Visit to the touring-exhibits team of a zoo and park hire company.

They rent animal displays to parks and fairs and want a life-size giraffe that moves: an animatronic standing figure. Static figures no longer hold a crowd. They'd take 30 a year and hope for a works cost near 9,000 euros each.

**What it must do**
- The neck rises and dips through at least 16 degrees, the head turns at least 20 degrees each way, the mouth opens at least 15 degrees, and the flanks breathe by at least 15 mm a side.
- The top of the figure stays between 3 and 4.4 m above the ground in every pose. Overall length is at most 4.2 m.
- The mouth never comes lower than 2.5 m, out of visitors' reach.

**Where it lives**
- Outdoors all season, in rain. On site it's fixed to the parks' M12 ground anchors and must stand gusts of 25 m/s.
- Two people move it between pitches on paved paths, through gates 1.1 m wide, in wind up to 10 m/s. Mass is at most 220 kg.

**People**
- Children will pat it and hang on it: 300 N down at the tail tip, and a 100 N hand push on the flank, without lasting damage.
- It should feel soft, and the soft materials must be flame-retardant.
- If the power goes or a drive part breaks, the neck must not drop on anyone.

**Power and service**
- Their own control cabinet holds the sound, sensors and motor drivers. It gives 24 V, 300 W continuous and 27 A at peak, through one keyed connector with 16 poles of 10 A. Nothing above 24 V may enter the figure.
- Their electrician wants to reach the wiring connections without cutting the skin.

## Design

**What the wind, the children and the neck ask for**

Side wind sets the structure. The figure shows about 2.2 m² from the side, centred 1.95 m up. With a drag factor of 1.2, a 25 m/s gust gives 391 Pa x 1.2 x 2.2 m² = 1.03 kN, or about 2.0 kN m at the ground. At 10 m/s it is 0.32 kN m.

The tail must carry 300 N at its tip. I budget 16 kg for the neck and 7 kg for the head. At the lowest dip their centres lie about 0.51 m and 1.37 m ahead of the pivot, so the weight moment is 16 x 9.81 x 0.51 + 7 x 9.81 x 1.37 = 174 N m.

**A figure that leaves its wheels behind**

One wheeled frame would be simpler, but on site it would stand on castors. I split it. The figure has its own base, 1,530 mm long, which lies on a longer trolley with four braked castors and a push handle. Four lugs inside the base rails are screwed to the trolley with M12. On site the figure is lifted off, and the same lugs take the ground anchors.

Anchored at 25 m/s, the figure's own 150 kg or so holds back 0.5 kN m. The windward pair of anchors takes the rest: 1.5 kN m / 0.58 m = 2.6 kN. If one lug took it all, its root would see 2,600 x 30 / 1,060 mm³ = 74 MPa.

**Legs that are the structure**

The legs must look like legs, so a central column is out. Foot plates hidden in the hooves would have to hold the leg's bending moment across about 100 mm. I weld the leg pipes, 42.4 x 3.5 mm, straight to the base. With the gust shared evenly and both ends held, each sees 258 N x 1.45 m / 2 = 187 N m, or 49 MPa.

Two cross beams on the legs carry a truss of 38 mm box tube, which holds the neck's bearings and drive. The tail is a bent tube, 25.4 x 4 mm, welded over the hip beam and to the truss. There the load gives 300 N x 0.95 m / 1,254 mm³ = 227 MPa. That is too near the yield of S235, so the tail is S355. The rest of the welded frame is S235, except the neck shaft and head spindle. A short post also stands on the middle base cross.

**Rocking the neck without a big gearbox**

A motor straight on the neck shaft would need a reducer for the full joint torque, and switches to limit its travel. A crank avoids both. A 52 mm crank pulls a 295 mm lever, which gives 10 degrees each way and multiplies torque by 5.7 at mid stroke, where it multiplies least.

A 120 W motor at 3,000 rpm through 500:1 gives 191 N m before losses. I count on 28% through two worms, so 53 N m at the crank and 300 N m at the neck. Two springs on a 130 mm arm take about 78 N m of the weight at the dip. That leaves about 100 N m, plus 391 Pa x 1.2 x 0.35 m² x 1.0 m = 164 N m when a gust comes from behind.

The worms lock without power. If the rod breaks, the springs still help, and rubber buffers catch the neck at 13 degrees. The 30 mm journals run in sealed pillow blocks.

**Head, jaw and breath**

The same scheme repeats in small, so every travel is set by metal.
- **Head:** a 40 W motor, 30 mm crank and 70 mm lever give 25 degrees each way and 25 N m. With the neck down, the head's offset weight asks about 7 kg x 6.3 m/s² x 0.3 m x sin 25° = 6 N m. A side gust on the head adds to that, by how much has to be worked out. Two sealed flange bearings 100 mm apart carry the spindle.
- **Jaw:** a 20 W motor, 12 mm crank and 68 mm lever give 20 degrees and 5 N m, on a 10 mm pin in bronze bushes.
- **Breath:** one 30 W motor has a shaft at both sides with opposed 10 mm cranks. Each pushes a hinged panel of rods out by 20 mm at the rod's height. It needs no position signal.

Neck, head and jaw each have one inductive home switch. That costs less than encoders and is enough for a crank.

**Soft body, free skin**

Hand carving costs the same hours for every figure. At 30 a year I mould the body in soft, flame-retardant polyurethane foam, in pieces that mostly part along the middle or the legs' planes. The torso wall is 45 mm and the neck wall 20 mm, which keeps the mass down. A cage of 4 to 6.35 mm rod carries it, with its hoops pressed 1.5 mm into the foam.

Foam shells that overlap at the joints would rub and show gaps. Instead, 4 mm sponge-backed stretch fabric spans neck root, poll and jaw. Its rims are glued and the rest is free. The whole figure is then covered with fabric and silicone.

**Parts the shop can make thirty times**

The price aim rules out castings of our own. The skeleton is sawn tube, laser-cut plate and bent rod, MIG welded and then painted. Box tubes that are welded shut are vented. The frame's threads above M3 sit in plate, because 2 mm tube walls can't hold them. Motors, bearings, rod ends, castors and connectors are bought.

**One cable up a leg**

The supply socket sits in the right base rail. A 12 mm cable climbs inside the right hind leg to a sealed junction box above the belly. The neck motor uses two poles each way, so its 14 A peak is 7 A a pole. Leads to the head run along the neck spar, with slack at the joints.

**Assembly and service**

The skeleton is welded, painted and screwed to the trolley. Drives, yoke and panels go in through the gaps of the cage, then the neck. The foam of body and neck and the two neck sleeves follow, and after them the head, because the sleeves slide on over the top of the neck. Each drive can be run before its foam goes on.

A belly flap, about 345 x 245 mm, hangs on two magnets under the junction box. Its two 20 mm drain holes serve as finger holes.

**Check against the brief**

- **Motions:** met by geometry: neck 20 degrees against 16, head 25 each way against 20, mouth 20 against 15. The breathing panels move 20 mm at the push rod; how much of that reaches the skin, where 15 are asked, is to be tested.
- **Height:** met for 3 to 4.4 m; the horn tips move between 3.58 and 3.97 m on the trolley, and 0.16 m lower on the ground.
- **Length:** met, 3.75 m of 4.2 with the neck down.
- **Mouth:** met, 2.77 m at its lowest against 2.5, with the figure on the ground.
- **Gates:** met for 1.1 m, 0.86 m rolling and 0.91 m with castors turned outward.
- **Mass:** estimated at 176 to 191 kg against 220 kg; to be weighed. Rolling it with two people is to be tried. Lifting the figure off its trolley, about 150 kg, takes a hoist, which the buyer must be asked for at each pitch, and it has no lifting eyes. The truss must get some that reach out through the back; their place above the centre of mass and their strength have to be worked out.
- **Wind, anchored:** to be tested. The hand figures hold for an even share between the legs, but the neck loads the front more. Each leg's true load has to be worked out, with the bends of the hind legs and the rails' 3 mm walls under the pipes. The lugs' 14.5 mm holes take the M12 anchors; whether the parks' anchors stand 474 x 1,088 mm apart, as the lugs do, is a question to the buyer.
- **Wind, on wheels:** met at 10 m/s, with 176 kg x 9.81 x 0.36 m = 0.62 kN m against 0.32. The figure must not be left outdoors on its trolley, as by the same sum it blows over at about 14 m/s. A plate of 200 x 80 mm, welded under the handle's grip, sends it indoors in yellow letters. Someone will leave it there all the same, and for that case safety is missed. At 25 m/s, straps from the trolley to the ground anchors would have to pull 1.4 kN m / 0.60 m = 2.3 kN. Each lee castor would then bear (1.7 + 2.3) / 2 = 2.0 kN, against the 1.5 kN it is made for. The anchors, if spaced like the lugs, also lie under the trolley, which leaves a strap about 0.1 m. The lashing eyes, the way of the straps and props that spare the castors have to be worked out. Away from a pitch there are no anchors, and only the plate helps. That hazard stays open until wider props or ballast are worked out.
- **Tail:** met for a single pull at the end of the steel core, 227 MPa against 355; the glued foam tuft beyond it is to be tested. Children will hang there again and again, so the fatigue life of the weld on the hip beam has to be worked out.
- **Hand push, softness, rain and flame class:** to be tested.
- **Neck drop:** held by the worms without power; after a broken rod it can fall up to 23 degrees before the buffers catch it, with the mouth still about 2.7 m up. That catch is to be tested.
- **Supply:** 24 V met. Peak is 25.6 A of 27, switches included. With all four motors at rated current and 0.2 A for the switches it would draw 12.9 A x 24 V = 310 W, 10 W too much. So the wiring list sets the neck's driver to trip after 2 s over 6.5 A instead of 7: that makes 12.4 A x 24 V = 298 W, which meets the 300 W, and leaves 300 x 6.5 / 7 = 279 N m for the 264 a gust asks. Those 6% hang on the 28% I count on through the worms, and must also stretch the root sleeve, so the neck's pull at 6.5 A has to be tested. The drivers are the buyer's, who must confirm that setting.
- **Connector:** met, keyed, 16 poles of 10 A.
- **Wiring access:** partly met. The junction box is reached through the flap, though its two rear lid screws lie about 20 mm behind the opening and need an angled key. The plugs at the neck, head and jaw lie behind glued foam. Every plug beyond the belly flap's reach needs a tethered flap of its own; how these keep out rain has to be tested. Changing a drive is the weak spot: head and jaw drives are reached by slitting a glued seam, and the torso drives also need the foam opened. Flaps that let the drives through have to be worked out.
- **Cost:** not costed; the sum against the 9,000 euros is due before release. Stock sections, moulded foam and single switches serve it.

The skin at the mouth corners stretches by about a third, so its life needs a long run.

The model below still lacks the lifting eyes, lashing eyes, trolley props and extra flaps. It must get all four before release.

design.py (build123d, millimetres) builds the pieces and their assembly, and ends with product, the parts list, where each made piece names the folder of its shop programs. Its other words: bodies: what moves as one, the first standing still; joins: how the copies of a body hold; joints: a tree, each at 0 in the pose drawn; loops: pins that close a linkage; springs: their two ends; cables: drawn only; order: each copy with the way it comes from, and how far; show: about six seconds of the product at work; slings: cloth or cord fast to two bodies; yearly: how many are made in a year; spec: the ratings, loads, sizes and flows of such a product; drives: what moves each axis; tools: tool points with their payload. Part 1 of 4:

FILE: design.py
"""Life-size animatronic giraffe: a welded skeleton with four crank drives under a body of foam and hide. The tail points to +x, the left side is -y."""

import math
from functools import cache
from itertools import pairwise

from build123d import *


# ---------------------------------------------------------------- stock
THIN, MEDIUM, STOUT, THICK, HEAVY, SLAB = 4.76, 6.35, 7.94, 9.53, 12.7, 19.05  # plate
TRUSS, BRACE, BEAM, SPAR, MAST = (38.1, 38.1, 2), (25.4, 25.4, 1.5), (50.8, 50.8, 3), (50.8, 50.8, 2), (25.4, 38.1, 2)  # box tube: w, h, wall
BASE_RAIL, BASE_CROSS = (63.5, 76.2, 3), (63.5, 63.5, 3)
LEG_PIPE, HANDLE_TUBE, SKULL_TUBE, TAIL_TUBE = (42.4, 3.5), (25.4, 1.5), (25.4, 1.5), (25.4, 4)  # round tube: d, wall
HOOP_ROD, STRINGER_ROD, NECK_WIRE, STOP_ROD, SPRING_BAR = 6.35, 5, 4, 9.525, 12.7
LEAD_IN = 0.5  # chamfer at the mouth of a fitted bore
NIP = 0.02
CLEAR = {3: 3.4, 4: 4.5, 5: 5.5, 6: 6.6, 8: 9, 10: 11, 12: 13.5}
LEFT, RIGHT = SIDES = (-1, 1)

# ---------------------------------------------------------------- trolley and base
CASTOR_HIGH, CASTOR_WHEEL, CASTOR_TRAIL, CASTOR_PLATE, CASTOR_HOLES = 108, 80, 28, (100, 84, 3), (80, 60)
TROLLEY_FRONT, TROLLEY_REAR, TROLLEY_WIDE, TROLLEY_BEARERS = -240, 1525, 860, (150, 1150)
TROLLEY_Y, TROLLEY_Z = (TROLLEY_WIDE - TRUSS[0]) / 2, CASTOR_HIGH + THICK + TRUSS[0] / 2
HANDLE_KNEE, HANDLE_GRIP, HANDLE_BEND = 613, (-385, 678), 50
HANDLE_PLATE = (80, 200)  # high, wide
BASE_FRONT, BASE_REAR, POST_AT, POST_HIGH = -130, 1400, (942, -135), 175
BASE_Z = TROLLEY_Z + (TRUSS[0] + BASE_RAIL[0]) / 2
BASE_TOP = BASE_Z + BASE_RAIL[0] / 2
SOCKET_X, CABLE_HOLE, ACCESS_HOLE = 900, 25, 32
SUPPLY_SHELL, NECK_SHELL, SOCKET_HOLES = 28, 24, {28: 30, 24: 26}  # flange sockets by shell size, and the square of their screws
ANCHOR_LUG, ANCHOR_REACH, ANCHOR_HOLE, ANCHOR_PAD = (70, 55), 30, 14.5, 50  # for M12: to the trolley in the works, to ground anchors on site

# ---------------------------------------------------------------- legs and truss
TRACK, LEAN = 305, 0.085  # the hooves' distance from the middle; how far a leg leans inward per mm of height
HOOF_X = (0, 0, 1345, 1072)  # left and right fore, left and right hind
RAIL_Y, LOWER_Z, SHOULDER_X, HIP_X, BEAM_LONG = 100, 1740, 35, 1100, 420
BEAM_Z = LOWER_Z - (TRUSS[0] + BEAM[0]) / 2
LEG_TOP = BEAM_Z - BEAM[0] / 2
FORE_BONES = [(5, BASE_TOP), (SHOULDER_X, LEG_TOP)]
HIND_BONES = {LEFT: [(1346, BASE_TOP), (1444, 1025), (HIP_X, 1385), (HIP_X, LEG_TOP)], RIGHT: [(1068, BASE_TOP), (1280, 985), (HIP_X, 1290), (HIP_X, LEG_TOP)]}
TRUSS_POSTS = (95, 460, 880)

# ---------------------------------------------------------------- neck axis
NECK_X, NECK_Z, NECK_RISE, NECK_SWING = TRUSS_POSTS[0], 2120, 60, 10
PILLOW_HIGH, PILLOW_BOLTS, PILLOW_FOOT, PILLOW_SLOT, PILLOW_RING, NECK_JOURNAL = 42.9, 121, (165, 48, 17), (21, 17), (-15.9, 22.2), 30  # UCP206
UPPER_Z = NECK_Z - PILLOW_HIGH - SLAB - TRUSS[0] / 2
NECK_SHAFT, NECK_SHAFT_LONG = 34.925, 250
NECK_LEVER, NECK_CRANK, NECK_LINK, NECK_MOTOR_X = 295, 52, 300, 386
REDUCER_CIRCLE, REDUCER_WIDE, REDUCER_SHAFT, REDUCER_KEY = 85, 87, 25, (8, 15.8)  # size 050 worm reducer; DIN 6885 key: width, top of the keyway
CHEEK_OUT, CHEEK_DEEP, YOKE_TOP, FLANGE, FLANGE_BOLTS, FLANGE_BORE = 39, 38, 170, 140, 100, 36
SPRING_ARM, SPRING_Y, SPRING_OUTER, SPRING_WIRE, SPRING_COILS, SPRING_FREE = 130, 58, 32, 4, 50, 262
SPRING_PIN_LONG, HOOK_GROOVE = 150, (5, 10)  # the groove's width and diameter
STOP_ARM, BUFFER, BUFFER_STUD = 76, (30, 40), 20
NECK_SWITCH_AT = (350, 2094)  # the lever covers it from mid stroke upward
NECK_SOCKET_Y, NECK_SOCKET_EAR, RISER_X = 92, 56, 530  # the neck unplugs beside its flange; where the leads climb from the junction box

# ---------------------------------------------------------------- head axis, along the neck from its pivot
HEAD_SWING, DECK_TOP, DECK_THICK, SHELVES, HEAD_PLATE_AT = 25, 1020, MEDIUM, (1125, 1225), 1400
HEAD_MOTOR_AT, HEAD_MOTOR_HIGH, HEAD_MOTOR_HOLES, HEAD_SHAFT, HEAD_KEY = -106, 44, 40, 12, (4, 7.8)
HEAD_LEVER, HEAD_LEVER_ANGLE, HEAD_CRANK, HEAD_LINK, HEAD_DRIVE_AT = 70, 238, 30, 90, 1083
SPINDLE, SPINDLE_BAR, SPINDLE_SPIGOT, SPINDLE_KEY = 20, 25.4, 16, (6, 12.8)
UNIT_BOLTS, UNIT_HOLE, UNIT_FLANGE, UNIT_HIGH = 90, 12, 11, 33.3  # UCFL204
MAST_FRONT, HEAD_PLATE, HEAD_PLATE_BOLTS = 36, 74, 50
HEAD_SWITCH_AT = (50, HEAD_LEVER_ANGLE + 16)  # under the lever's edge, which passes it when the head looks straight ahead
HEAD_STOP, HEAD_STOP_AT = (40, 80), 1278  # meets the mast at 35 degrees each way
KEY_ANGLE, STOP_FLAT, SPIGOT_FLAT = 270, 9.5, 6  # the spindle's key seat and the flats that clock stop and flange all face left
GUSSET_DEEP, GUSSET_TOE = 110, 8

# ---------------------------------------------------------------- skull and jaw axis
SKULL_KNEE, SKULL_BROW, SKULL_NOSE = 1644, (-1039, 3571), (-1262, 3368)
JAW_X, JAW_Z, JAW_SHUTS, JAW_OPENS, JAW_DROP = -1060, 3400, 15, 5, 47
JAW_LEVER, JAW_CRANK, SMALL_LINK, SMALL_SHAFT, JAW_MOTOR_HOLES = 68, 12, 185, 10, (40, 28)
JAW_PIN, JAW_HUB, JAW_HUB_LONG, BUSH, BUSH_FLANGE, JAW_ARM, JAW_LOOP = 10, 22.225, 37, (13, 10), (16, 1.5), 105, (70, 235)
JAW_CHEEK_Y = JAW_HUB_LONG / 2 + BUSH_FLANGE[1] + 0.5
JAW_SWITCH_AT, SKULL_PLATE_FRONT = (17, 42), -20  # the lever's edge reaches the switch as the mouth shuts
JAW_STOP_HIGH, JAW_STOP_LONG = 38, 44  # meets the lever 24 degrees from shut
HORN_X, HORN_Y, EAR_X, EAR_WIRE_LONG = -1012, 43, -945, 250

# ---------------------------------------------------------------- breathing and electrics
LUNG_X, LUNG_CRANK, LUNG_MOTOR_HIGH, LUNG_MOTOR_HOLES, LUNG_FACE = 610, 10, 45, (30, 50), 39
LUNG_Z = LOWER_Z + TRUSS[0] / 2 + THIN + LUNG_MOTOR_HIGH
PANEL_HINGE_Y, PANEL_RIB_X, PANEL_PLAY, PANEL_LONG, PANEL_ARC, PANEL_BARS = 150, 90, 1, 204, (-319, 1830, 542), (-12, -5, 2, 9, 16)
PANEL_BAR_END = (12, 18)  # turned in and along, so that no cut end meets the foam
PUSH_PIN_Y = SMALL_LINK - LUNG_CRANK + 0.3  # breathed out, with the bars on the flank's pad; from here they push it 20 outward
BOX_X, BOX, BOX_WALL, BOX_LID, BOX_FIXING, BOX_CORNERS, BOX_BLOCK = 725, (190, 140, 62), 4, 8, (140, 154), (172, 122), 16
BOX_Z = LOWER_Z - TRUSS[0] / 2 - THIN  # it hangs lid down over the belly flap
BOARD, BOARD_HOLES, BOARD_LIFT = (110, 126, 1.6), (70, 116), 12
MOTOR_GLANDS, SWITCH_GLAND, MAIN_GLAND, GLAND_HIGH = (45, 15, -15), -45, -25, 19  # neck motor, breathing motor, loom to the neck

# ---------------------------------------------------------------- foam
TORSO_WALL, NECK_WALL, GLUE_GAP = 45, 20, 0.1
# Each axis moves under a free length of hide, whose rims are glued into rebates of the foam
SLEEVE_WALL, SLEEVE_LAP = 4, 20
ROOT_SLEEVE, POLL_SLEEVE = (245, 700), (1215, 1480)  # from and to, along the neck
JOWL = (-180, 15)  # from and to, along the roof of the mouth
# The drives of head and jaw are reached by slitting the glued seam of throat or crown
BELLY_TOP, BELLY_BOTTOM = 1765, 1400
SHOULDER_SEAM = [(226, 1640), (221, 1780), (224, 1880), (247, 2028), (262, 2200), (270, 2600)]  # in the fold behind the shoulder
DRAIN, DRAINS_AT = 20, (560, 620)  # they are the flap's finger holes too
FLAP_X, FLAP, FLAP_TAPER = 625, (350, 250, 40), 5  # long, wide, corner radius
MAGNET, MAGNET_BOSS, MAGNET_REACH, FLAP_TAB = (20, 6), 44, 77, (98, 26)  # two magnets hold the flap up
MOUTH_ROOF, MOUTH_SLOPE, LINING = (-1200, 3357), 35, 3
TORSO_HOOPS, NECK_HOOPS, SKULL_HOOPS = (3, 5, 6, 9, 10, 11, 12), (18, 19, 21), (25, 28)  # rows of the trunk
BACK_Y, SIDE_Y, UNDER_Y, NECK_Y = 65, 130, 50, 50  # the stringers; the drives go in between those of back and throat
HOOP_TURN, BED = 30, 1.5  # each bend of a hoop; how far hoops and panel bars press into the foam

# ---------------------------------------------------------------- the sculpted shape
# A row is one section, square to the side view: x, z of its lower or front edge, x, z of its upper or rear edge,
# its half width, how full it is (2: an ellipse), where between the two edges it is widest, and how far its middle is tucked inward.
TRUNK = [
    (1338, 1810, 1338, 1860, 22, 2.0, 0.5), (1322, 1735, 1322, 1958, 85, 2.0, 0.5), (1275, 1650, 1275, 2024, 145, 2.1, 0.5),
    (1200, 1580, 1200, 2085, 192, 2.2, 0.5), (1110, 1538, 1110, 2140, 222, 2.2, 0.5), (1000, 1510, 1000, 2180, 236, 2.3, 0.5),
    (850, 1472, 850, 2200, 254, 2.3, 0.48), (700, 1442, 700, 2213, 278, 2.3, 0.45), (550, 1431, 555, 2246, 286, 2.3, 0.44),
    (400, 1443, 440, 2303, 276, 2.3, 0.43), (250, 1482, 360, 2348, 256, 2.3, 0.44), (90, 1545, 300, 2384, 240, 2.3, 0.46),
    (-70, 1640, 250, 2414, 224, 2.3, 0.48), (-170, 1810, 205, 2441, 204, 2.3, 0.5), (-172, 2010, 150, 2474, 180, 2.2, 0.52),
    (-222, 2175, 80, 2520, 160, 2.1, 0.52), (-310, 2333, -18, 2585, 141, 2.1, 0.52), (-394, 2484, -104, 2675, 127, 2.1, 0.52),
    (-468, 2635, -185, 2791, 117, 2.1, 0.52), (-533, 2787, -262, 2920, 111, 2.1, 0.52), (-588, 2939, -331, 3050, 107, 2.1, 0.52),
    (-642, 3076, -385, 3177, 104, 2.1, 0.52), (-684, 3181, -436, 3285, 100, 2.1, 0.5), (-716, 3269, -503, 3399, 96, 2.1, 0.5),
    (-747, 3323, -577, 3492, 94, 2.1, 0.5), (-788, 3358, -666, 3568, 93, 2.1, 0.5), (-836, 3372, -777, 3629, 94, 2.2, 0.5),
    (-890, 3370, -885, 3653, 97, 2.3, 0.53), (-950, 3376, -985, 3664, 100, 2.4, 0.55), (-1020, 3380, -1068, 3636, 97, 2.4, 0.53),
    (-1090, 3380, -1140, 3568, 80, 2.3, 0.45), (-1150, 3368, -1198, 3488, 62, 2.3, 0.38), (-1205, 3340, -1243, 3432, 54, 2.4, 0.36),
    (-1255, 3308, -1288, 3402, 55, 2.4, 0.36), (-1296, 3279, -1326, 3358, 50, 2.4, 0.38), (-1322, 3270, -1342, 3318, 34, 2.2, 0.45),
    (-1337, 3279, -1343, 3295, 12, 2.0, 0.5)]
MANDIBLE = [
    (-838, 3410, -840, 3450, 25, 2.0, 0.5), (-865, 3378, -872, 3495, 68, 2.3, 0.5), (-905, 3358, -920, 3520, 86, 2.5, 0.5),
    (-960, 3334, -990, 3545, 94, 2.6, 0.52), (-1040, 3299, -1090, 3530, 85, 2.5, 0.54), (-1115, 3281, -1176, 3440, 63, 2.5, 0.5),
    (-1162, 3243, -1237, 3369, 50, 2.5, 0.37), (-1194, 3206, -1258, 3296, 47, 2.5, 0.41), (-1224, 3187, -1257, 3234, 41, 2.4, 0.58),
    (-1246, 3184, -1265, 3212, 27, 2.2, 0.5), (-1258, 3189, -1265, 3199, 10, 2.0, 0.5)]
CORONET = (-44, 290, 56, 268)


def pastern(x):
    return (x + CORONET[0], CORONET[1], x + CORONET[2], CORONET[3], 43, 2.1, 0.5, 0)


FORELEG = [
    pastern(HOOF_X[0]), (-38, 340, 55, 325, 42, 2.1, 0.5, 0), (-43, 405, 57, 400, 47, 2.1, 0.5, 0), (-35, 490, 55, 490, 43, 2.1, 0.5, 0),
    (-26, 570, 53, 570, 37, 2.1, 0.5, 0), (-22, 700, 50, 700, 35, 2.1, 0.5, 0), (-25, 835, 53, 835, 37, 2.1, 0.5, 0), (-29, 950, 60, 950, 42, 2.1, 0.5, 0),
    (-40, 1050, 82, 1050, 52, 2.1, 0.5, 0), (-43, 1187, 89, 1187, 52, 2.1, 0.5, 0), (-47, 1330, 111, 1330, 60, 2.1, 0.5, 0),
    (-58, 1470, 137, 1470, 70, 2.1, 0.5, 0),
    (-80, 1590, 163, 1585, 80, 2.1, 0.5, 4), (-128, 1660, 222, 1650, 112, 2.2, 0.5, 14), (-180, 1738, 245, 1735, 142, 2.3, 0.48, 26),
    (-203, 1850, 268, 1850, 168, 2.3, 0.46, 38), (-170, 1980, 310, 1980, 172, 2.3, 0.48, 48), (-104, 2082, 338, 2082, 166, 2.3, 0.5, 54),
    (-10, 2170, 338, 2170, 142, 2.2, 0.52, 56), (85, 2240, 300, 2240, 100, 2.1, 0.52, 56), (165, 2275, 235, 2275, 34, 2.0, 0.5, 56)]
HAUNCH = [
    (867, 1650, 1304, 1690, 128, 2.2, 0.45, 22), (853, 1796, 1312, 1812, 160, 2.2, 0.48, 42), (866, 1945, 1286, 1935, 160, 2.2, 0.5, 54),
    (905, 2045, 1228, 2025, 128, 2.1, 0.5, 60), (965, 2105, 1150, 2088, 78, 2.0, 0.5, 62), (1025, 2122, 1085, 2116, 26, 2.0, 0.5, 62)]
LEFT_HIND_LEG = [
    pastern(HOOF_X[2]), (1312, 340, 1418, 325, 43, 2.1, 0.5, 0), (1324, 410, 1434, 398, 47, 2.1, 0.5, 0), (1345, 515, 1442, 508, 40, 2.1, 0.5, 0),
    (1366, 650, 1455, 646, 36, 2.1, 0.5, 0), (1375, 780, 1467, 780, 38, 2.1, 0.5, 0), (1373, 875, 1487, 890, 43, 2.1, 0.5, 0),
    (1356, 950, 1507, 990, 51, 2.1, 0.5, 0),
    (1325, 1005, 1497, 1058, 52, 2.1, 0.5, 0), (1281, 1071, 1430, 1114, 46, 2.1, 0.5, 0), (1189, 1193, 1350, 1220, 50, 2.1, 0.48, 0),
    (1088, 1302, 1304, 1330, 62, 2.1, 0.46, 0), (988, 1411, 1282, 1450, 78, 2.1, 0.45, 0), (916, 1527, 1282, 1577, 98, 2.2, 0.45, 8), *HAUNCH]
RIGHT_HIND_LEG = [
    pastern(HOOF_X[3]), (1046, 340, 1152, 322, 43, 2.1, 0.5, 0), (1070, 420, 1170, 398, 47, 2.1, 0.5, 0), (1108, 530, 1198, 510, 40, 2.1, 0.5, 0),
    (1146, 660, 1233, 645, 36, 2.1, 0.5, 0), (1176, 780, 1277, 775, 38, 2.1, 0.5, 0), (1188, 875, 1328, 890, 43, 2.1, 0.5, 0),
    (1181, 955, 1360, 990, 51, 2.1, 0.5, 0),
    (1160, 1015, 1350, 1050, 52, 2.1, 0.5, 0), (1122, 1085, 1288, 1115, 46, 2.1, 0.5, 0), (1040, 1205, 1212, 1228, 50, 2.1, 0.48, 0),
    (955, 1312, 1178, 1335, 62, 2.1, 0.46, 0), (880, 1415, 1185, 1450, 78, 2.1, 0.45, 0), (852, 1527, 1240, 1572, 98, 2.2, 0.45, 8), *HAUNCH]
# The tail: x, z of its middle line and its radius.
TAIL = [(1255, 1960, 30), (1318, 1865, 36), (1352, 1770, 30), (1387, 1675, 24), (1426, 1565, 22), (1466, 1445, 21), (1530, 1335, 20),
        (1615, 1260, 19), (1718, 1213, 18), (1850, 1186, 17.5), (1960, 1170, 17), (2030, 1155, 17)]
TUFT, TUFT_SEAT = [(0, 17), (40, 23), (100, 27), (160, 19), (210, 6)], 65  # along its own z, radius
TAIL_KNEE, TAIL_CORE, TAIL_BENDS = 1150, [(1326, 1850), (1477, 1415), (1556, 1293), (1710, 1208), (1960, 1171), (2075, 1144)], [60, 60, 250, 250, 400, 400]
HOOF = [(-74, BASE_TOP, 58, BASE_TOP, 51, 2.3, 0.55), (-71, 238, 61, 232, 52, 2.3, 0.55), (-60, 266, 61, 250, 50, 2.2, 0.52),
        (-48.5, 291, 60.5, 267, 47, 2.1, 0.5)]
# Horn and ear, each along its own z: x of the front and rear edge, height, half width.
HORN = [(-50, 50, 5, 41), (-46, 46, 50, 38), (-37, 37, 95, 31), (-32, 32, 145, 27), (-31, 31, 180, 27), (-25, 25, 203, 22), (-8, 8, 213, 7)]
EAR = [(-28, 28, -25, 27), (-28, 29, 25, 28), (-35, 38, 70, 41), (-32, 44, 115, 49), (0, 43, 160, 39), (27, 42, 195, 18), (36, 42, 207, 5)]
EAR_HOLLOW = [(-8, 8, 44, 8), (-26, 24, 72, 29), (-52, 34, 115, 41), (-62, 35, 160, 44), (-70, 36, 225, 46)]
EAR_SCOOP = [(-90, 76), (-27, 80), (-13, 98), (-7, 118), (3, 150), (3, 230), (-90, 230)]
PEDICLE, EAR_ROOT_Y, EAR_BACK, EAR_DOWN, EAR_ROLL, EAR_WIDEST = 88, 90, 20, 10, 25, 115
EYE_AT, EYE, EYE_TILT, BROW_AT, BROW = (-1080, 88, 3522), (56, 24, 16), 18, (-1070, 72, 3532), (66, 36, 48)
EYELID_AT, EYELID = (-1083, 98, 3535), (42, 18, 15)
NOSTRIL_AT, NOSTRIL, NOSTRIL_TILT, NOSE_WING_AT, NOSE_WING = (-1297, 50, 3364), (21, 14, 8), 48, (-1291, 31, 3366), (40, 23, 24)


# ---------------------------------------------------------------- lofting
def eased(rows, step):
    """Rows at even steps, on curves that pass through the given ones and never overshoot them."""
    gaps = [max(math.dist(a[:2], b[:2]), math.dist(a[2:4], b[2:4]), 1.5 * abs(a[4] - b[4])) for a, b in pairwise(rows)]
    rates = [[(v - u) / h for u, v in zip(a, b)] for (a, b), h in zip(pairwise(rows), gaps)]
    slopes = [rates[0], *([2 * p * q / (p + q) if p * q > 0 else 0 for p, q in zip(a, b)] for a, b in pairwise(rates)), rates[-1]]
    out, count = [], max(round(sum(gaps) / step), 8)
    for i in range(count + 1):
        s, k = i * sum(gaps) / count, 0
        while k < len(gaps) - 1 and s > gaps[k]:
            s, k = s - gaps[k], k + 1
        t, h = s / gaps[k], gaps[k]
        out.append([(1 + 2 * t) * (1 - t) ** 2 * a + t * (1 - t) ** 2 * h * p + t * t * (3 - 2 * t) * b + t * t * (t - 1) * h * q
                    for a, b, p, q in zip(rows[k], rows[k + 1], slopes[k], slopes[k + 1])])
    return out


def rim_point(row, degrees, y=0.0):
    """A point on a row's outline: 0 at its upper edge, 90 on the right, 180 at its lower edge."""
    ax, az, bx, bz, half, full, widest = row[:7]
    c, s = (math.copysign(abs(v) ** (2 / full), v) for v in (math.cos(math.radians(degrees)), math.sin(math.radians(degrees))))
    t = widest + c * (1 - widest if c > 0 else widest)
    return Vector(ax + (bx - ax) * t, y + half * s, az + (bz - az) * t)


def leg_y(z):
    """How far from the middle the legs' plane lies at this height."""
    return TRACK - (z - BASE_TOP) * LEAN


def rings(rows, step, count, side=0):
    return [[rim_point(row, 155 + 360 * k / count, side * (leg_y((row[1] + row[3]) / 2) - row[7]) if side else 0) for k in range(count + 1)]
            for row in eased(rows, step)]


def surface(grid, step):
    return Face.make_surface_from_array_of_points(grid, tol=step / 200, min_deg=3, max_deg=3)


def capped(skin):
    return Solid(Shell([skin, *(Face(Wire([rim])) for rim in skin.edges() if rim.is_closed)]))


def sculpt(rows, step, side=0):
    """A smooth solid through rows; side -1 or 1 stands it in the plane of the left or right legs."""
    return capped(surface(rings(rows, step, 32, side), step))


def padded(rows, step, wall):
    """A smooth solid through rows, and the pad that lies an even wall under it. The pad's two ends stay flat."""
    grid, under = rings(rows, step, 72), []
    skin = surface(grid, step)
    for ring in grid:
        inward = ring[36] - ring[0]
        across = inward.cross(ring[18] - ring[0]).normalized()
        normals = [skin.normal_at(p) for p in ring[:-1]]
        if ring in (grid[0], grid[-1]):
            normals = [n - across * n.dot(across) for n in normals]
        under.append([p + n * math.copysign(wall, normals[0].dot(inward)) for p, n in zip(ring, normals + normals[:1])])
    return capped(skin), capped(surface(under, step))


def upright(rows):
    return [(front, z, rear, z, half, 2.1, 0.5) for front, rear, z, half in rows]


def along_line(points):
    """Round rows square to a middle line."""
    rows = []
    for k, (x, z, r) in enumerate(points):
        a, b = points[max(k - 1, 0)], points[min(k + 1, len(points) - 1)]
        turn = math.atan2(b[1] - a[1], b[0] - a[0])
        dx, dz = -r * math.sin(turn), r * math.cos(turn)
        rows.append((x - dx, z - dz, x + dx, z + dz, r, 2.0, 0.5))
    return rows


def egg(at, radii, tilt=0):
    """An ellipsoid whose long axis rises toward the tail by tilt."""
    a, b, c = radii
    rows = [(a * math.sin(t), -c * math.cos(t), a * math.sin(t), c * math.cos(t), b * math.cos(t), 2.0, 0.5) for t in map(math.radians, range(-80, 81, 20))]
    return Pos(*at) * Rot(0, -tilt, 0) * sculpt(rows, a / 4)


def inset(rows, wall):
    """The rows of the room under a wall."""
    out = []
    for k, row in enumerate(rows):
        before, after, edges = rows[max(k - 1, 0)], rows[min(k + 1, len(rows) - 1)], []
        for i, way in ((0, wall), (2, -wall)):
            turn = math.atan2(after[i + 1] - before[i + 1], after[i] - before[i])
            edges += [row[i] + way * math.sin(turn), row[i + 1] - way * math.cos(turn)]
        out.append((*edges, row[4] - wall, *row[5:]))
    return out


# ---------------------------------------------------------------- frames and linkages
X, Y, Z = Vector(1, 0, 0), Vector(0, 1, 0), Vector(0, 0, 1)
FLIP = Rot(180, 0, 0)
NECK = Pos(NECK_X, 0, NECK_Z) * Rot(0, NECK_RISE - 90, 0)  # z up the neck, x toward its back
UP_NECK, BACK_OF_NECK = Plane(NECK).z_dir, Plane(NECK).x_dir


def facing(at, z_dir, x_dir=None):
    return Plane(origin=at, z_dir=z_dir, x_dir=x_dir).location


def side_on(x, y, z):
    """Drawn as in the side view; its z points to the left."""
    return Pos(x, y, z) * Rot(90, 0, 0)


def spot(place, x=0.0, y=0.0, z=0.0):
    return (place * Pos(x, y, z)).position


def polar(radius, degrees):
    return (radius * math.cos(math.radians(degrees)), radius * math.sin(math.radians(degrees)))


def corners(across, along=None):
    return [(i * across / 2, j * (along or across) / 2) for i in SIDES for j in SIDES]


def sided(point, side):
    return (point[0], side * point[1], point[2])


# ISO 12240-4 series K rod ends by bore: eye, ball width, housing width, reach, shank, collar, thread depth, thin nut.
ROD_END = {6: (20, 9, 6.75, 30, 10, 13, 12, 3), 8: (24, 12, 9, 36, 12.5, 16, 16, 4), 12: (32, 16, 12, 50, 17.5, 22, 22, 6)}
# ISO 7379 shoulder screws by shoulder: its length, head, head height, key, thread, thread length.
SHOULDER = {6: (12, 10, 4.5, 3, 5, 9.5), 8: (16, 13, 5.5, 4, 6, 11), 12: (20, 18, 9, 6, 10, 16)}
LINK_ROD = {6: 145, 8: 42, 12: 235}


class Linkage:
    """A crank that rocks a lever through a rod. They lie in the plane of face; the rod and its screws stand on the +z side."""

    def __init__(self, face, centre, throw, lever_pin, length, size, thick, turn):
        span = math.dist(centre, lever_pin)
        angle = math.degrees(math.atan2(lever_pin[1] - centre[1],
                                        lever_pin[0] - centre[0]) + turn * math.acos((throw**2 + span**2 - length**2) / (2 * throw * span)))
        pin = [c + d for c, d in zip(centre, polar(throw, angle))]
        rod = face * Pos(*pin) * Rot(0, 0, math.degrees(math.atan2(lever_pin[1] - pin[1], lever_pin[0] - pin[0])))
        ball, reach = ROD_END[size][1], ROD_END[size][3]
        lift = SHOULDER[size][0] - ball + 0.1
        self.axis, self.pin_travel = Plane(face).z_dir, SHOULDER[size][0] + SHOULDER[size][5] + 4
        self.crank = face * Pos(*centre, -thick) * Rot(0, 0, angle)
        self.pins = [rod, rod * Pos(length, 0) * Rot(0, 0, 180)]
        self.ends = [p * Pos(0, 0, lift + ball / 2) for p in self.pins]
        self.nuts = [e * Pos(reach, 0) * Rot(0, 90, 0) for e in self.ends]
        self.rod = self.ends[0] * Pos((length + LINK_ROD[size]) / 2, 0) * Rot(0, 90, 0)


def set_screw_place(hub, seat, length, thick):
    """A set screw that comes from -x and bears on a shaft at seat from its axis."""
    return hub * facing((-seat - length, 0, thick / 2), -X)


NECK_PLATE_Y = RAIL_Y - TRUSS[0] / 2 - THICK
NECK_MOTOR = side_on(NECK_MOTOR_X, NECK_PLATE_Y, NECK_Z - NECK_LINK)
NECK_DRIVE = Linkage(side_on(0, -CHEEK_OUT, 0), (NECK_MOTOR_X, NECK_Z - NECK_LINK), NECK_CRANK, (NECK_X + NECK_LEVER, NECK_Z), NECK_LINK, 12, SLAB, 1)
HEAD_MOTOR = NECK * Pos(HEAD_MOTOR_AT, 0, DECK_TOP)
HEAD_DRIVE = Linkage(NECK * Pos(0, 0, HEAD_DRIVE_AT), (HEAD_MOTOR_AT, 0), HEAD_CRANK, polar(HEAD_LEVER, HEAD_LEVER_ANGLE), HEAD_LINK, 8, HEAVY, -1)
HEAD_HUB = NECK * Pos(0, 0, HEAD_DRIVE_AT - HEAVY) * Rot(0, 0, KEY_ANGLE)
JAW_PLATE_Y = SKULL_TUBE[0] / 2 + THIN
JAW_LEVER_ANGLE = 90 + (JAW_SHUTS - JAW_OPENS) / 2
JAW_MOTOR = side_on(JAW_X + SMALL_LINK, JAW_PLATE_Y, JAW_Z + JAW_LEVER)
JAW_DRIVE = Linkage(side_on(JAW_X, -JAW_CHEEK_Y - THIN, JAW_Z), (SMALL_LINK, JAW_LEVER), JAW_CRANK, polar(JAW_LEVER, JAW_LEVER_ANGLE), SMALL_LINK, 6, HEAVY, 1)
JAW_LINE = Pos(JAW_X, 0, JAW_Z) * Rot(0, 180 - JAW_DROP, 0)  # x from the pin to the chin, z downward
LUNG_MOTOR = Pos(LUNG_X, 0, LUNG_Z - LUNG_MOTOR_HIGH)
FLANK = {side: facing((LUNG_X, 0, 0), side * X, side * Y) for side in SIDES}  # x outward, y up
LUNG_DRIVE = {side: Linkage(FLANK[side] * Pos(0, 0, LUNG_FACE), (0, LUNG_Z), LUNG_CRANK, (PUSH_PIN_Y, LUNG_Z), SMALL_LINK, 6, HEAVY, -side) for side in SIDES}
JUNCTION = Pos(BOX_X, 0, BOX_Z) * FLIP

SKULL_LINE = [spot(NECK, z=HEAD_PLATE_AT + THIN), spot(NECK, z=SKULL_KNEE), *(Vector(x, 0, z) for x, z in (SKULL_BROW, SKULL_NOSE))]
CROWN = Plane(origin=SKULL_LINE[2], x_dir=SKULL_LINE[1] - SKULL_LINE[2], z_dir=(SKULL_LINE[1] - SKULL_LINE[2]).cross(Y)).offset(SKULL_TUBE[0] / 2)


def on_crown(x):
    """On top of the skull beam."""
    return CROWN.location * Pos((x - CROWN.origin.X) / CROWN.x_dir.X, 0)


EAR_WIRE = spot(on_crown(EAR_X), z=HOOP_ROD / 2 - NIP)
EARS = {side: Pos(EAR_WIRE + side * Y * EAR_ROOT_Y) * Rot(0, 0, -side * EAR_BACK) * Rot(-side * (90 + EAR_DOWN), 0, 0) * Rot(0, 0, -side * EAR_ROLL)
        for side in SIDES}
TAIL_END = [Vector(x, 0, z) for x, z in TAIL_CORE[-2:]]
TAIL_TIP = facing(TAIL_END[1], TAIL_END[1] - TAIL_END[0], Y) * Pos(0, 0, -TUFT_SEAT)
HORNS = {side: on_crown(HORN_X) * Pos(0, side * HORN_Y, 0) for side in SIDES}
EYES = {side: facing(sided(EYE_AT, side), side * Y, Vector(*polar(1, EYE_TILT)).rotate(Axis.X, 90)) for side in SIDES}
ROOF = Pos(MOUTH_ROOF[0], 0, MOUTH_ROOF[1]) * Rot(0, 180 - MOUTH_SLOPE, 0)  # x toward the lip, z into the mouth
CHIN_TOP = Pos(JAW_X, 0, JAW_Z) * Rot(0, -JAW_SHUTS, 0) * Pos(-JAW_X, 0, -JAW_Z) * ROOF * Pos(0, 0, 2 * LINING + 3) * FLIP


# ---------------------------------------------------------------- stock shapes
def box_section(w, h, wall):
    with BuildSketch() as section:
        RectangleRounded(w, h, 2 * wall)
        RectangleRounded(w - 2 * wall, h - 2 * wall, wall, mode=Mode.SUBTRACT)
    return section.sketch


def round_section(d, wall=0.0):
    with BuildSketch() as section:
        Circle(d / 2)
        if wall:
            Circle(d / 2 - wall, mode=Mode.SUBTRACT)
    return section.sketch


def sawn(stock, length, start=Z, end=Z, holes=()):
    """A length of box tube (w, h, wall), round tube (d, wall) or bar (d,) along z. start, end: the normals of the cuts. holes: (entry, way in, d, depth)."""
    section = box_section(*stock) if len(stock) == 3 else round_section(*stock)
    with BuildPart() as bar:
        extrude(section.moved(Pos(0, 0, -60)), length + 120)
        split(bisect_by=Plane((0, 0, 0), z_dir=start), keep=Keep.TOP)
        split(bisect_by=Plane((0, 0, length), z_dir=end), keep=Keep.BOTTOM)
        for entry, way, d, depth in holes:
            with Locations(facing(entry, -way)):
                Hole(d / 2, depth)
    return bar.part


def bent_line(points, radii):
    """Straights between the points, joined by bends of the given radii."""
    edges, here = [], points[0]
    for a, b, c, radius in zip(points, points[1:], points[2:], radii):
        before, after = (b - a).normalized(), (c - b).normalized()
        cut = radius * math.tan(math.radians(before.get_angle(after)) / 2)
        edges += [Edge.make_line(here, b - before * cut), Edge.make_tangent_arc(b - before * cut, before, b + after * cut)]
        here = b + after * cut
    return Wire([*edges, Edge.make_line(here, points[-1])])


def bent(points, radii, d, wall=0.0, seam=30):
    across = Plane(points[0], z_dir=points[1] - points[0], x_dir=(points[1] - points[0]).cross(points[2] - points[1]))
    with BuildPart() as rod:
        sweep(round_section(d, wall).moved(across.location * Rot(0, 0, seam)), bent_line(points, radii))
    return rod.part


def plate(outline, thick, radius=0.0, holes=(), discs=()):
    """A flat piece on z = 0. outline: its corners, or (long, wide) about the origin. discs: round lobes (x, y, d). holes: (x, y, d)."""
    with BuildPart() as flat:
        with BuildSketch() as blank:
            if isinstance(outline, tuple):
                Rectangle(*outline)
            else:
                Polygon(*outline, align=None)
            if radius:
                fillet(blank.vertices(), radius)
            for x, y, d in discs:
                with Locations((x, y)):
                    Circle(d / 2)
            for x, y, d in holes:
                with Locations((x, y)):
                    Circle(d / 2, mode=Mode.SUBTRACT)
        extrude(amount=thick)
    return flat.part


def arm(d_hub, d_tip, reach, angle=0.0):
    """The outline round a hub at the origin and a tip at reach."""
    lean = math.degrees(math.acos((d_hub - d_tip) / 2 / reach))
    with BuildSketch() as outline:
        with BuildLine():
            hub = CenterArc((0, 0), d_hub / 2, angle + lean, 360 - 2 * lean)
            tip = CenterArc(polar(reach, angle), d_tip / 2, angle - lean, 2 * lean)
            Line(hub @ 1, tip @ 0)
            Line(tip @ 1, hub @ 0)
        make_face()
    return outline.sketch


def turned(profile):
    """Revolves (radius, z) points about z."""
    with BuildPart() as part:
        with BuildSketch(Plane.XZ):
            Polygon(*profile, align=None)
        revolve(axis=Axis.Z)
    return part.part


BASE_UP = (Align.CENTER, Align.CENTER, Align.MIN)
BASE_DOWN = (Align.CENTER, Align.CENTER, Align.MAX)


# ---------------------------------------------------------------- trolley and base
CASTORS = [Pos(x, side * (TROLLEY_WIDE - CASTOR_PLATE[1]) / 2, CASTOR_HIGH) for x in (TROLLEY_FRONT + CASTOR_PLATE[0] / 2, TROLLEY_REAR - CASTOR_PLATE[0] / 2)
           for side in SIDES]
TROLLEY_CROSSES = (TROLLEY_FRONT + TRUSS[0] / 2, *TROLLEY_BEARERS, TROLLEY_REAR - TRUSS[0] / 2)
BASE_CROSSES = (BASE_FRONT + BASE_CROSS[1] / 2, POST_AT[0], BASE_REAR - BASE_CROSS[1] / 2)
SOCKET = facing((SOCKET_X, TRACK + BASE_RAIL[1] / 2, BASE_Z), Y, X)
ANCHORS = [Pos(x + end * (TRUSS[0] + ANCHOR_PAD) / 2, side * (TRACK - BASE_RAIL[1] / 2 - ANCHOR_REACH), TROLLEY_Z + TRUSS[0] / 2) * Rot(0, 0, 90 - 90 * side)
           for end, x in zip(SIDES, TROLLEY_BEARERS) for side in SIDES]
VENT = 4  # lets the air out of a tube that is welded shut


def vent(stock, at):
    return ((-stock[0] / 2, 0, at), X, VENT, stock[2] + 2)


def make_trolley_rail():
    return sawn(TRUSS, TROLLEY_REAR - TROLLEY_FRONT)


def make_trolley_cross():
    return sawn(TRUSS, 2 * TROLLEY_Y - TRUSS[0], holes=[vent(TRUSS, TROLLEY_Y - TRUSS[0] / 2)])


def make_castor_pad():
    return plate(CASTOR_PLATE[:2], THICK, 5, [(x, y, 8) for x, y in corners(*CASTOR_HOLES)])


def make_trolley_pad():
    return plate((ANCHOR_PAD, ANCHOR_PAD), HEAVY, 3, [(0, 0, 12)])


def make_anchor_lug():
    """About its hole; it lies flush with the underside of the base."""
    half, tip = ANCHOR_LUG[0] / 2, ANCHOR_REACH - ANCHOR_LUG[1]
    return plate([(-half, ANCHOR_REACH), (-half / 2, tip), (half / 2, tip), (half, ANCHOR_REACH)], THICK, 2, [(0, 0, ANCHOR_HOLE)])


def handle_line():
    half = [(TROLLEY_CROSSES[0], TROLLEY_Z + TRUSS[0] / 2), (TROLLEY_CROSSES[0], HANDLE_KNEE), HANDLE_GRIP]
    return [Vector(x, side * TROLLEY_Y, z) for side in SIDES for x, z in half[::-side]], [HANDLE_BEND] * 4


def make_handle():
    return bent(*handle_line(), *HANDLE_TUBE)


def make_handle_plate():
    """Lettered in yellow on both faces: keep indoors, never leave outdoors on wheels."""
    return plate(HANDLE_PLATE, THIN, 10)


def make_left_base_rail():
    return sawn(BASE_RAIL, BASE_REAR - BASE_FRONT)


def make_right_base_rail():
    """Carries the socket, and lets its cable up into the right hind leg. The leg's grommet is pushed up through a hole below, which drains the leg too."""
    top, outside, depth, leg = BASE_RAIL[0] / 2, -BASE_RAIL[1] / 2, BASE_RAIL[2] + 3, HIND_BONES[RIGHT][0][0] - BASE_FRONT
    holes = [((top, 0, leg), -X, CABLE_HOLE, depth), ((-top, 0, leg), X, ACCESS_HOLE, depth), ((0, outside, SOCKET_X - BASE_FRONT), Y, SUPPLY_SHELL + 0.5, depth)]
    screws = [((x, outside, SOCKET_X - BASE_FRONT + z), Y, 3, depth) for x, z in corners(SOCKET_HOLES[SUPPLY_SHELL])]
    return sawn(BASE_RAIL, BASE_REAR - BASE_FRONT, holes=holes + screws)


def make_base_cross():
    return sawn(BASE_CROSS, 2 * TRACK - BASE_RAIL[1], holes=[vent(BASE_CROSS, TRACK - BASE_RAIL[1] / 2)])


def make_base_post():
    return sawn(TRUSS, POST_HIGH, holes=[vent(TRUSS, 10)])


# ---------------------------------------------------------------- legs
def bone_place(bones, side, k):
    a, b = (Vector(x, side * leg_y(z), z) for x, z in bones[k:k + 2])
    way = (b - a).normalized()
    return facing(a, way, Z - way * way.Z)


def bone(bones, side, k):
    """The k-th pipe of a leg, mitred to its neighbours and cut level at base and beam."""
    points = [Vector(x, side * leg_y(z), z) for x, z in bones]
    ways = [(b - a).normalized() for a, b in pairwise(points)]
    cuts = [Z, *(a + b for a, b in pairwise(ways)), Z]
    own = Plane(bone_place(bones, side, k))
    start, end = (own.to_local_coords(own.origin + cut) for cut in cuts[k:k + 2])
    return sawn(LEG_PIPE, (points[k + 1] - points[k]).length, start, end)


def make_foreleg_pipe():
    return bone(FORE_BONES, LEFT, 0)


def make_left_cannon_pipe():
    return bone(HIND_BONES[LEFT], LEFT, 0)


def make_left_gaskin_pipe():
    return bone(HIND_BONES[LEFT], LEFT, 1)


def make_left_thigh_pipe():
    return bone(HIND_BONES[LEFT], LEFT, 2)


def make_right_cannon_pipe():
    return bone(HIND_BONES[RIGHT], RIGHT, 0)


def make_right_gaskin_pipe():
    return bone(HIND_BONES[RIGHT], RIGHT, 1)


def make_right_thigh_pipe():
    return bone(HIND_BONES[RIGHT], RIGHT, 2)


# ---------------------------------------------------------------- truss
TRUSS_FRONT, TRUSS_REAR, UPPER_REAR = SHOULDER_X - BEAM[0] / 2, HIP_X + BEAM[0] / 2, TRUSS_POSTS[2] + TRUSS[0] / 2
LOWER_TOP, UPPER_BOTTOM, UPPER_TOP = LOWER_Z + TRUSS[0] / 2, UPPER_Z - TRUSS[0] / 2, UPPER_Z + TRUSS[0] / 2
RAILS_INSIDE, RAILS_OUTSIDE = 2 * RAIL_Y - TRUSS[0], 2 * RAIL_Y + TRUSS[0]
BRACE_FROM, BRACE_TO = Vector(TRUSS_POSTS[0] + 60, 0, LOWER_TOP), Vector(TRUSS_POSTS[1] - 60, 0, UPPER_BOTTOM)
BRACE_WAY = (BRACE_TO - BRACE_FROM).normalized()
SPRING_FOOT, SPRING_HEAD = Vector(NECK_X + SPRING_ARM, 0, LOWER_TOP + SPRING_BAR / 2), Vector(NECK_X + SPRING_ARM, 0, NECK_Z)
HOOKS = {side: (SPRING_FOOT + (0, side * SPRING_Y, -(SPRING_BAR + SPRING_WIRE) / 2), SPRING_HEAD + (0, side * SPRING_Y, (HOOK_GROOVE[1] + SPRING_WIRE) / 2))
         for side in SIDES}
SPRING_FITTED = (HOOKS[LEFT][1] - HOOKS[LEFT][0]).length
HARNESS_Y = leg_y(LEG_TOP) - 2


def make_shoulder_beam():
    return sawn(BEAM, BEAM_LONG)


def make_hip_beam():
    return sawn(BEAM, BEAM_LONG, holes=[((BEAM[0] / 2, 0, BEAM_LONG / 2 + HARNESS_Y), -X, CABLE_HOLE, BEAM[0] + 2)])


def make_lower_rail():
    return sawn(TRUSS, TRUSS_REAR - TRUSS_FRONT)


def make_upper_rail():
    return sawn(TRUSS, UPPER_REAR)


def make_truss_post():
    return sawn(TRUSS, UPPER_BOTTOM - LOWER_TOP, holes=[vent(TRUSS, 25)])


def make_truss_cross():
    return sawn(TRUSS, RAILS_INSIDE, holes=[vent(TRUSS, RAILS_INSIDE / 2)])


def make_truss_brace():
    level = Vector(BRACE_WAY.X, 0, BRACE_WAY.Z)
    return sawn(BRACE, (BRACE_TO - BRACE_FROM).length, level, level, [vent(BRACE, 50)])


def make_bearing_pad():
    return plate((PILLOW_FOOT[0] + 5, PILLOW_FOOT[1] + 2), SLAB, 3, [(side * PILLOW_BOLTS / 2, 0, 14) for side in SIDES])


def make_stop_bar():
    return plate((36, RAILS_OUTSIDE - 10), THICK, 3, [(0, side * (CHEEK_OUT - THICK / 2), CLEAR[8]) for side in SIDES])


def make_spring_anchor():
    return sawn((SPRING_BAR,), RAILS_OUTSIDE - 10)


def make_neck_motor_plate():
    """About the reducer's shaft; it laps both rails of the right side."""
    shaft = NECK_Z - NECK_LINK
    low, high, switch = LOWER_Z - shaft - 8, NECK_SWITCH_AT[1] - shaft + 18, (NECK_SWITCH_AT[0] - NECK_MOTOR_X, NECK_SWITCH_AT[1] - shaft)
    bolts = [(*polar(REDUCER_CIRCLE / 2, 45 + 90 * k), CLEAR[8]) for k in range(4)]
    return plate([(-56, low), (50, low), (50, UPPER_Z - shaft + 8), (-16, high), (-56, high)], THICK, 6, [*bolts, (0, 0, 45), (-3, 140, 60), (*switch, 8)])


def make_breathing_motor_plate():
    return plate((70, RAILS_OUTSIDE - 20), THIN, 5, [(x, y, CLEAR[6]) for x, y in corners(*LUNG_MOTOR_HOLES)])


def make_box_shelf():
    return plate((BOX_FIXING[0] + 30, RAILS_OUTSIDE - 20), THIN, 5, [(0, 0, 90), *((x, y, 4) for x, y in corners(*BOX_FIXING))])


def make_panel_lug():
    reach = PANEL_HINGE_Y - RAILS_OUTSIDE / 2
    return plate([(-reach, -12), (0, -12), (0, 12), (-reach, 12)], STOUT, holes=[(0, 0, 6)], discs=[(0, 0, 24)])


def tail_line():
    """It butts on the truss's rear cross member, and lies over the hip beam."""
    first = Vector(TRUSS_POSTS[2] + TRUSS[0] / 2, 0, BEAM_Z + (BEAM[0] + TAIL_TUBE[0]) / 2)
    return [first, Vector(TAIL_KNEE, 0, first.Z), *(Vector(x, 0, z) for x, z in TAIL_CORE)], TAIL_BENDS


def make_tail_tube():
    return bent(*tail_line(), *TAIL_TUBE)


# ---------------------------------------------------------------- neck
def hub_with_pin(d_hub, d_tip, reach, thick, bore, pin, screw, key=None, angle=0):
    """A crank or lever: reamed bore, keyway along x, set screw from the other side, and the pin at an angle to the keyway."""
    with BuildPart() as crank:
        extrude(arm(d_hub, d_tip, reach, angle), thick)
        with Locations((0, 0, thick), FLIP):
            CounterSinkHole(bore / 2, bore / 2 + LEAD_IN, counter_sink_angle=90)
        with Locations((*polar(reach, angle), thick)):
            Hole(pin / 2)
        if key:
            Box(key[1], key[0], thick, align=(Align.MIN, Align.CENTER, Align.MIN), mode=Mode.SUBTRACT)
        with Locations(facing((0, 0, thick / 2), -X)):
            Cylinder(screw / 2, d_hub, align=BASE_UP, mode=Mode.SUBTRACT)
    return crank.part


def make_neck_crank():
    return hub_with_pin(54, 34, NECK_CRANK, SLAB, REDUCER_SHAFT, SHOULDER[12][4], 8, REDUCER_KEY)


def neck_shaft_profile():
    shoulder, end, r, journal = RAIL_Y + PILLOW_RING[0], NECK_SHAFT_LONG / 2, NECK_SHAFT / 2, NECK_JOURNAL / 2 - 0.01
    half = [(r, shoulder - 0.5), (r - 0.5, shoulder), (journal, shoulder), (journal, end - 1), (journal - 1, end), (0, end)]
    return [(x, -z) for x, z in half[::-1]] + half


def make_neck_shaft():
    return turned(neck_shaft_profile())


def make_yoke_cheek():
    """About the pivot: a nose and a heel for the buffers, the lever behind, and a seat for the flange."""
    seat = [spot(Rot(0, 0, 90 - NECK_RISE), x, YOKE_TOP - HEAVY) for x in (60, -60)]
    outline = [(-100, -CHEEK_DEEP), (200, -CHEEK_DEEP), (NECK_LEVER, -18), (NECK_LEVER, 18), (NECK_SWITCH_AT[0] - NECK_X, 32), (70, 45),
               *((p.X, p.Y) for p in seat), (-100, 30)]
    return plate(outline, THICK, 0, [(0, 0, NECK_SHAFT + 0.3), (SPRING_ARM, 0, SPRING_BAR + 0.3), (NECK_LEVER, 0, SHOULDER[12][4]), (-38, 72, 56)],
                 [(NECK_LEVER, 0, 36)])


def make_spring_pin():
    with BuildPart() as pin:
        Cylinder(SPRING_BAR / 2, SPRING_PIN_LONG)
        with Locations(*((0, 0, side * SPRING_Y) for side in SIDES)):
            Cylinder(SPRING_BAR, HOOK_GROOVE[0], mode=Mode.SUBTRACT)
            Cylinder(HOOK_GROOVE[1] / 2, HOOK_GROOVE[0])
    return pin.part


def make_balance_spring():
    with BuildPart() as spring:
        extrude(round_section(SPRING_OUTER, SPRING_WIRE), SPRING_FITTED)
        with Locations((0, 0, 0), (0, 0, SPRING_FITTED)):
            Box(SPRING_BAR + 1, SPRING_OUTER, 2 * (SPRING_BAR + SPRING_WIRE), mode=Mode.SUBTRACT)
    return spring.part


def make_yoke_flange():
    return plate((FLANGE, FLANGE), HEAVY, 15, [(0, 0, FLANGE_BORE), *((x, y, 12) for x, y in corners(FLANGE_BOLTS))])


def make_spar_foot():
    """The neck's socket sits in an ear on its right; the middle hole vents the spar."""
    socket = [(0, NECK_SOCKET_Y, NECK_SHELL + 0.5), *((x, NECK_SOCKET_Y + y, 3) for x, y in corners(SOCKET_HOLES[NECK_SHELL]))]
    return plate((FLANGE, FLANGE), STOUT, 15, [(0, 0, 10), *socket, *((x, y, CLEAR[12]) for x, y in corners(FLANGE_BOLTS))], [(0, NECK_SOCKET_Y, NECK_SOCKET_EAR)])


SPAR_FROM = YOKE_TOP + STOUT


def make_neck_spar():
    return sawn(SPAR, DECK_TOP - DECK_THICK - SPAR_FROM)


def make_motor_deck():
    """It is solid between motor and spar, where the pull of the link rod bends it."""
    front, back = HEAD_MOTOR_AT - 34, MAST_FRONT + MAST[0] + 4
    outline = [(front, -32), (-45, -62), (-5, -62), (back, -30), (back, 32), (front, 32)]
    holes = [(HEAD_MOTOR_AT + x, y, CLEAR[5]) for x, y in corners(HEAD_MOTOR_HOLES)]
    return plate(outline, DECK_THICK, 8, [*holes, (*polar(*HEAD_SWITCH_AT), 8)])


def make_mast_gusset():
    """One stands under each side wall of the mast, and takes the head's moment down into the spar."""
    wide = MAST_FRONT + MAST[0] - SPAR[0] / 2
    return plate([(0, 0), (0, -GUSSET_DEEP), (GUSSET_TOE, -GUSSET_DEEP), (wide, -GUSSET_TOE), (wide, 0)], THIN)


def make_head_mast():
    return sawn(MAST, SHELVES[1] + MEDIUM + 62 - DECK_TOP)


def make_bearing_shelf():
    ear = UNIT_BOLTS / 2 + 13
    outline = [(-31, -14), (-11, -ear), (13, -ear), (MAST_FRONT, -MAST[1] / 2), (MAST_FRONT, MAST[1] / 2), (13, ear), (-11, ear), (-31, 14)]
    return plate(outline, MEDIUM, 0, [(0, 0, SPINDLE + 8), *((0, side * UNIT_BOLTS / 2, CLEAR[10]) for side in SIDES)])


def make_head_crank():
    return hub_with_pin(32, 22, HEAD_CRANK, HEAVY, HEAD_SHAFT, SHOULDER[8][4], 5, HEAD_KEY)


def make_head_lever():
    return hub_with_pin(40, 22, HEAD_LEVER, HEAVY, SPINDLE, SHOULDER[8][4], 5, SPINDLE_KEY, HEAD_LEVER_ANGLE - KEY_ANGLE)


SPINDLE_FOOT = HEAD_DRIVE_AT - HEAVY
KEY_START, KEY_LONG, KEY_SEAT = 1.5, 14, 6.5  # DIN 6885 key 6 x 6; the floor of its seat from the axis
SPINDLE_FLATS = ((STOP_FLAT, HEAD_STOP_AT - SPINDLE_FOOT), (SPIGOT_FLAT, HEAD_PLATE_AT - THICK - SPINDLE_FOOT))  # each ends in a shoulder


def spindle_profile():
    seat, collar, top = SHELVES[1] + MEDIUM + UNIT_HIGH - SPINDLE_FOOT, HEAD_PLATE_AT - THICK - SPINDLE_FOOT, HEAD_PLATE_AT - 3 - SPINDLE_FOOT
    r, bar, spigot = SPINDLE / 2 - 0.01, SPINDLE_BAR / 2, SPINDLE_SPIGOT / 2
    return [(0, 0), (r - 0.8, 0), (r, 0.8), (r, seat), (bar, seat), (bar, collar), (spigot, collar), (spigot, top - 0.8), (spigot - 0.8, top), (0, top)]


def make_head_spindle():
    with BuildPart() as spindle:
        add(turned(spindle_profile()))
        with BuildSketch(Plane.YZ.offset(KEY_SEAT)):
            with Locations((0, KEY_START + KEY_LONG / 2)):
                SlotOverall(KEY_LONG, SPINDLE_KEY[0], rotation=90)
        extrude(amount=SPINDLE, mode=Mode.SUBTRACT)
        with Locations(*((flat, 0, start) for flat, start in SPINDLE_FLATS)):
            Box(SPINDLE_BAR, SPINDLE_BAR, HEAD_PLATE_AT - HEAD_STOP_AT, align=(Align.MIN, Align.CENTER, Align.MIN), mode=Mode.SUBTRACT)
    return spindle.part

def clocked(blank, d, flat):
    """A plate with a bore that fits a flat of the spindle."""
    with BuildPart() as part:
        add(blank)
        with BuildSketch(Plane(Rot(0, 0, KEY_ANGLE))):
            Circle(d / 2 + 0.15)
            with Locations((flat + 0.1, 0)):
                Rectangle(d, d, align=(Align.MIN, Align.CENTER), mode=Mode.SUBTRACT)
        extrude(amount=HEAVY, mode=Mode.SUBTRACT)
    return part.part


def make_spindle_flange():
    return clocked(plate((HEAD_PLATE, HEAD_PLATE), THICK, 10, [(x, y, 8) for x, y in corners(HEAD_PLATE_BOLTS)]), SPINDLE_SPIGOT, SPIGOT_FLAT)


def make_head_stop():
    return clocked(plate(HEAD_STOP, MEDIUM, 3), SPINDLE_BAR, STOP_FLAT)


def spacer_profile(size):
    bore, outside, high = size / 2 + 0.1, size / 2 + 2.5, SHOULDER[size][0] - ROD_END[size][1]
    return [(bore, 0), (outside, 0), (outside, high), (bore, high)]


def make_neck_link_spacer():
    return turned(spacer_profile(12))


def make_head_link_spacer():
    return turned(spacer_profile(8))


def make_small_link_spacer():
    return turned(spacer_profile(6))


# ---------------------------------------------------------------- skull and jaw
def make_skull_foot():
    return plate((HEAD_PLATE, HEAD_PLATE), THIN, 10, [(0, 0, 8), *((x, y, CLEAR[8]) for x, y in corners(HEAD_PLATE_BOLTS))])


def skull_line():
    return SKULL_LINE, [2 * SKULL_TUBE[0]] * 2


def make_skull_beam():
    return bent(*skull_line(), *SKULL_TUBE, seam=90)


def make_skull_plate():
    """About the jaw pin; it hangs on the side of the beam."""
    top = [(x - JAW_X, spot(on_crown(x), z=-6).Z - JAW_Z) for x in (-850, -1020)]
    outline = [(SKULL_PLATE_FRONT, -18), (18, -18), (70, 26), (SMALL_LINK + 44, 42), (SMALL_LINK + 44, 100), *top, (SKULL_PLATE_FRONT, 60)]
    screws = [(SMALL_LINK + 8 + x, JAW_LEVER + y, CLEAR[4]) for x, y in corners(*JAW_MOTOR_HOLES)]
    ears = (EAR_WIRE.X - JAW_X, EAR_WIRE.Z - JAW_Z)
    holes = [(0, 0, JAW_HUB + 0.3), (SMALL_LINK, JAW_LEVER, 14), *screws, (*JAW_SWITCH_AT, 8), (*ears, HOOP_ROD + 0.25), (85, 95, 90), (170, 122, 38)]
    return plate(outline, THIN, 8, holes, [(*ears, 26)])


def jaw_hub_profile():
    bore, r, end = BUSH[0] / 2, JAW_HUB / 2, JAW_HUB_LONG / 2
    return [(bore, LEAD_IN - end), (bore + LEAD_IN, -end), (r, -end), (r, end), (bore + LEAD_IN, end), (bore, end - LEAD_IN)]


def make_jaw_hub():
    return turned(jaw_hub_profile())


def jaw_pin_profile():
    r, seat, groove = JAW_PIN / 2 - 0.02, JAW_CHEEK_Y + THIN + 0.1, 4
    half = [(r, seat), (groove, seat), (groove, seat + 1.1), (r, seat + 1.1), (r, seat + 2.6), (r - 0.5, seat + 3.1), (0, seat + 3.1)]
    return [(x, -z) for x, z in half[::-1]] + half


def make_jaw_pin():
    return turned(jaw_pin_profile())


def jaw_cheek(lever):
    with BuildPart() as cheek:
        with BuildSketch():
            add(arm(26, 14, JAW_ARM, 180 + JAW_DROP))
            if lever:
                add(arm(26, 16, JAW_LEVER, JAW_LEVER_ANGLE))
                with Locations(polar(JAW_LEVER, JAW_LEVER_ANGLE)):
                    Circle(SHOULDER[6][4] / 2, mode=Mode.SUBTRACT)
            Circle(JAW_PIN / 2, mode=Mode.SUBTRACT)
        extrude(amount=THIN)
    return cheek.part


def make_jaw_lever():
    return jaw_cheek(True)


def make_jaw_cheek():
    return jaw_cheek(False)


def jaw_loop_line():
    y = JAW_CHEEK_Y - HOOP_ROD / 2
    return [Vector(x, side * y, 0) for side in SIDES for x in JAW_LOOP[::-side]], [10, 10]


def make_jaw_loop():
    return bent(*jaw_loop_line(), HOOP_ROD)


def make_jaw_crank():
    return hub_with_pin(28, 18, JAW_CRANK, HEAVY, SMALL_SHAFT, SHOULDER[6][4], 5)


def make_jaw_stop():
    return sawn((STOP_ROD,), JAW_STOP_LONG)


def make_horn_bar():
    return plate((18, 2 * HORN_Y + 18), MEDIUM, 5, [(0, side * HORN_Y, 6) for side in SIDES])


def make_ear_wire():
    return sawn((HOOP_ROD,), EAR_WIRE_LONG)


# ---------------------------------------------------------------- breathing panels
def make_breathing_crank():
    return hub_with_pin(28, 20, LUNG_CRANK, HEAVY, SMALL_SHAFT, SHOULDER[6][4], 5)


def on_panel(degrees, inward=0.0):
    x, y = polar(PANEL_ARC[2] - inward, degrees)
    return (PANEL_ARC[0] + x, PANEL_ARC[1] + y)


def rib(eye, d, root):
    """A curved strip under the panel's bars, and an arm from the strip at the angle root to an eye."""
    first, last, deep, edge = PANEL_BARS[0] - 1.5, PANEL_BARS[-1] + 1.5, 20, HOOP_ROD / 2
    foot = on_panel(root, edge + deep / 2)
    with BuildPart() as strip:
        with BuildSketch():
            with BuildLine():
                outer = ThreePointArc(*(on_panel(a, edge) for a in (first, 0, last)))
                inner = ThreePointArc(*(on_panel(a, edge + deep) for a in (last, 0, first)))
                Line(outer @ 1, inner @ 0)
                Line(inner @ 1, outer @ 0)
            make_face()
            with Locations(eye):
                add(arm(24, deep - 2, math.dist(eye, foot), math.degrees(math.atan2(foot[1] - eye[1], foot[0] - eye[0]))))
                Circle(d / 2, mode=Mode.SUBTRACT)
        extrude(amount=THIN)
    return strip.part


def make_hinge_rib():
    return rib((PANEL_HINGE_Y, UPPER_Z), 8.4, PANEL_BARS[-1])


def make_push_rib():
    return rib((PUSH_PIN_Y, LUNG_Z), SHOULDER[6][4], -2)
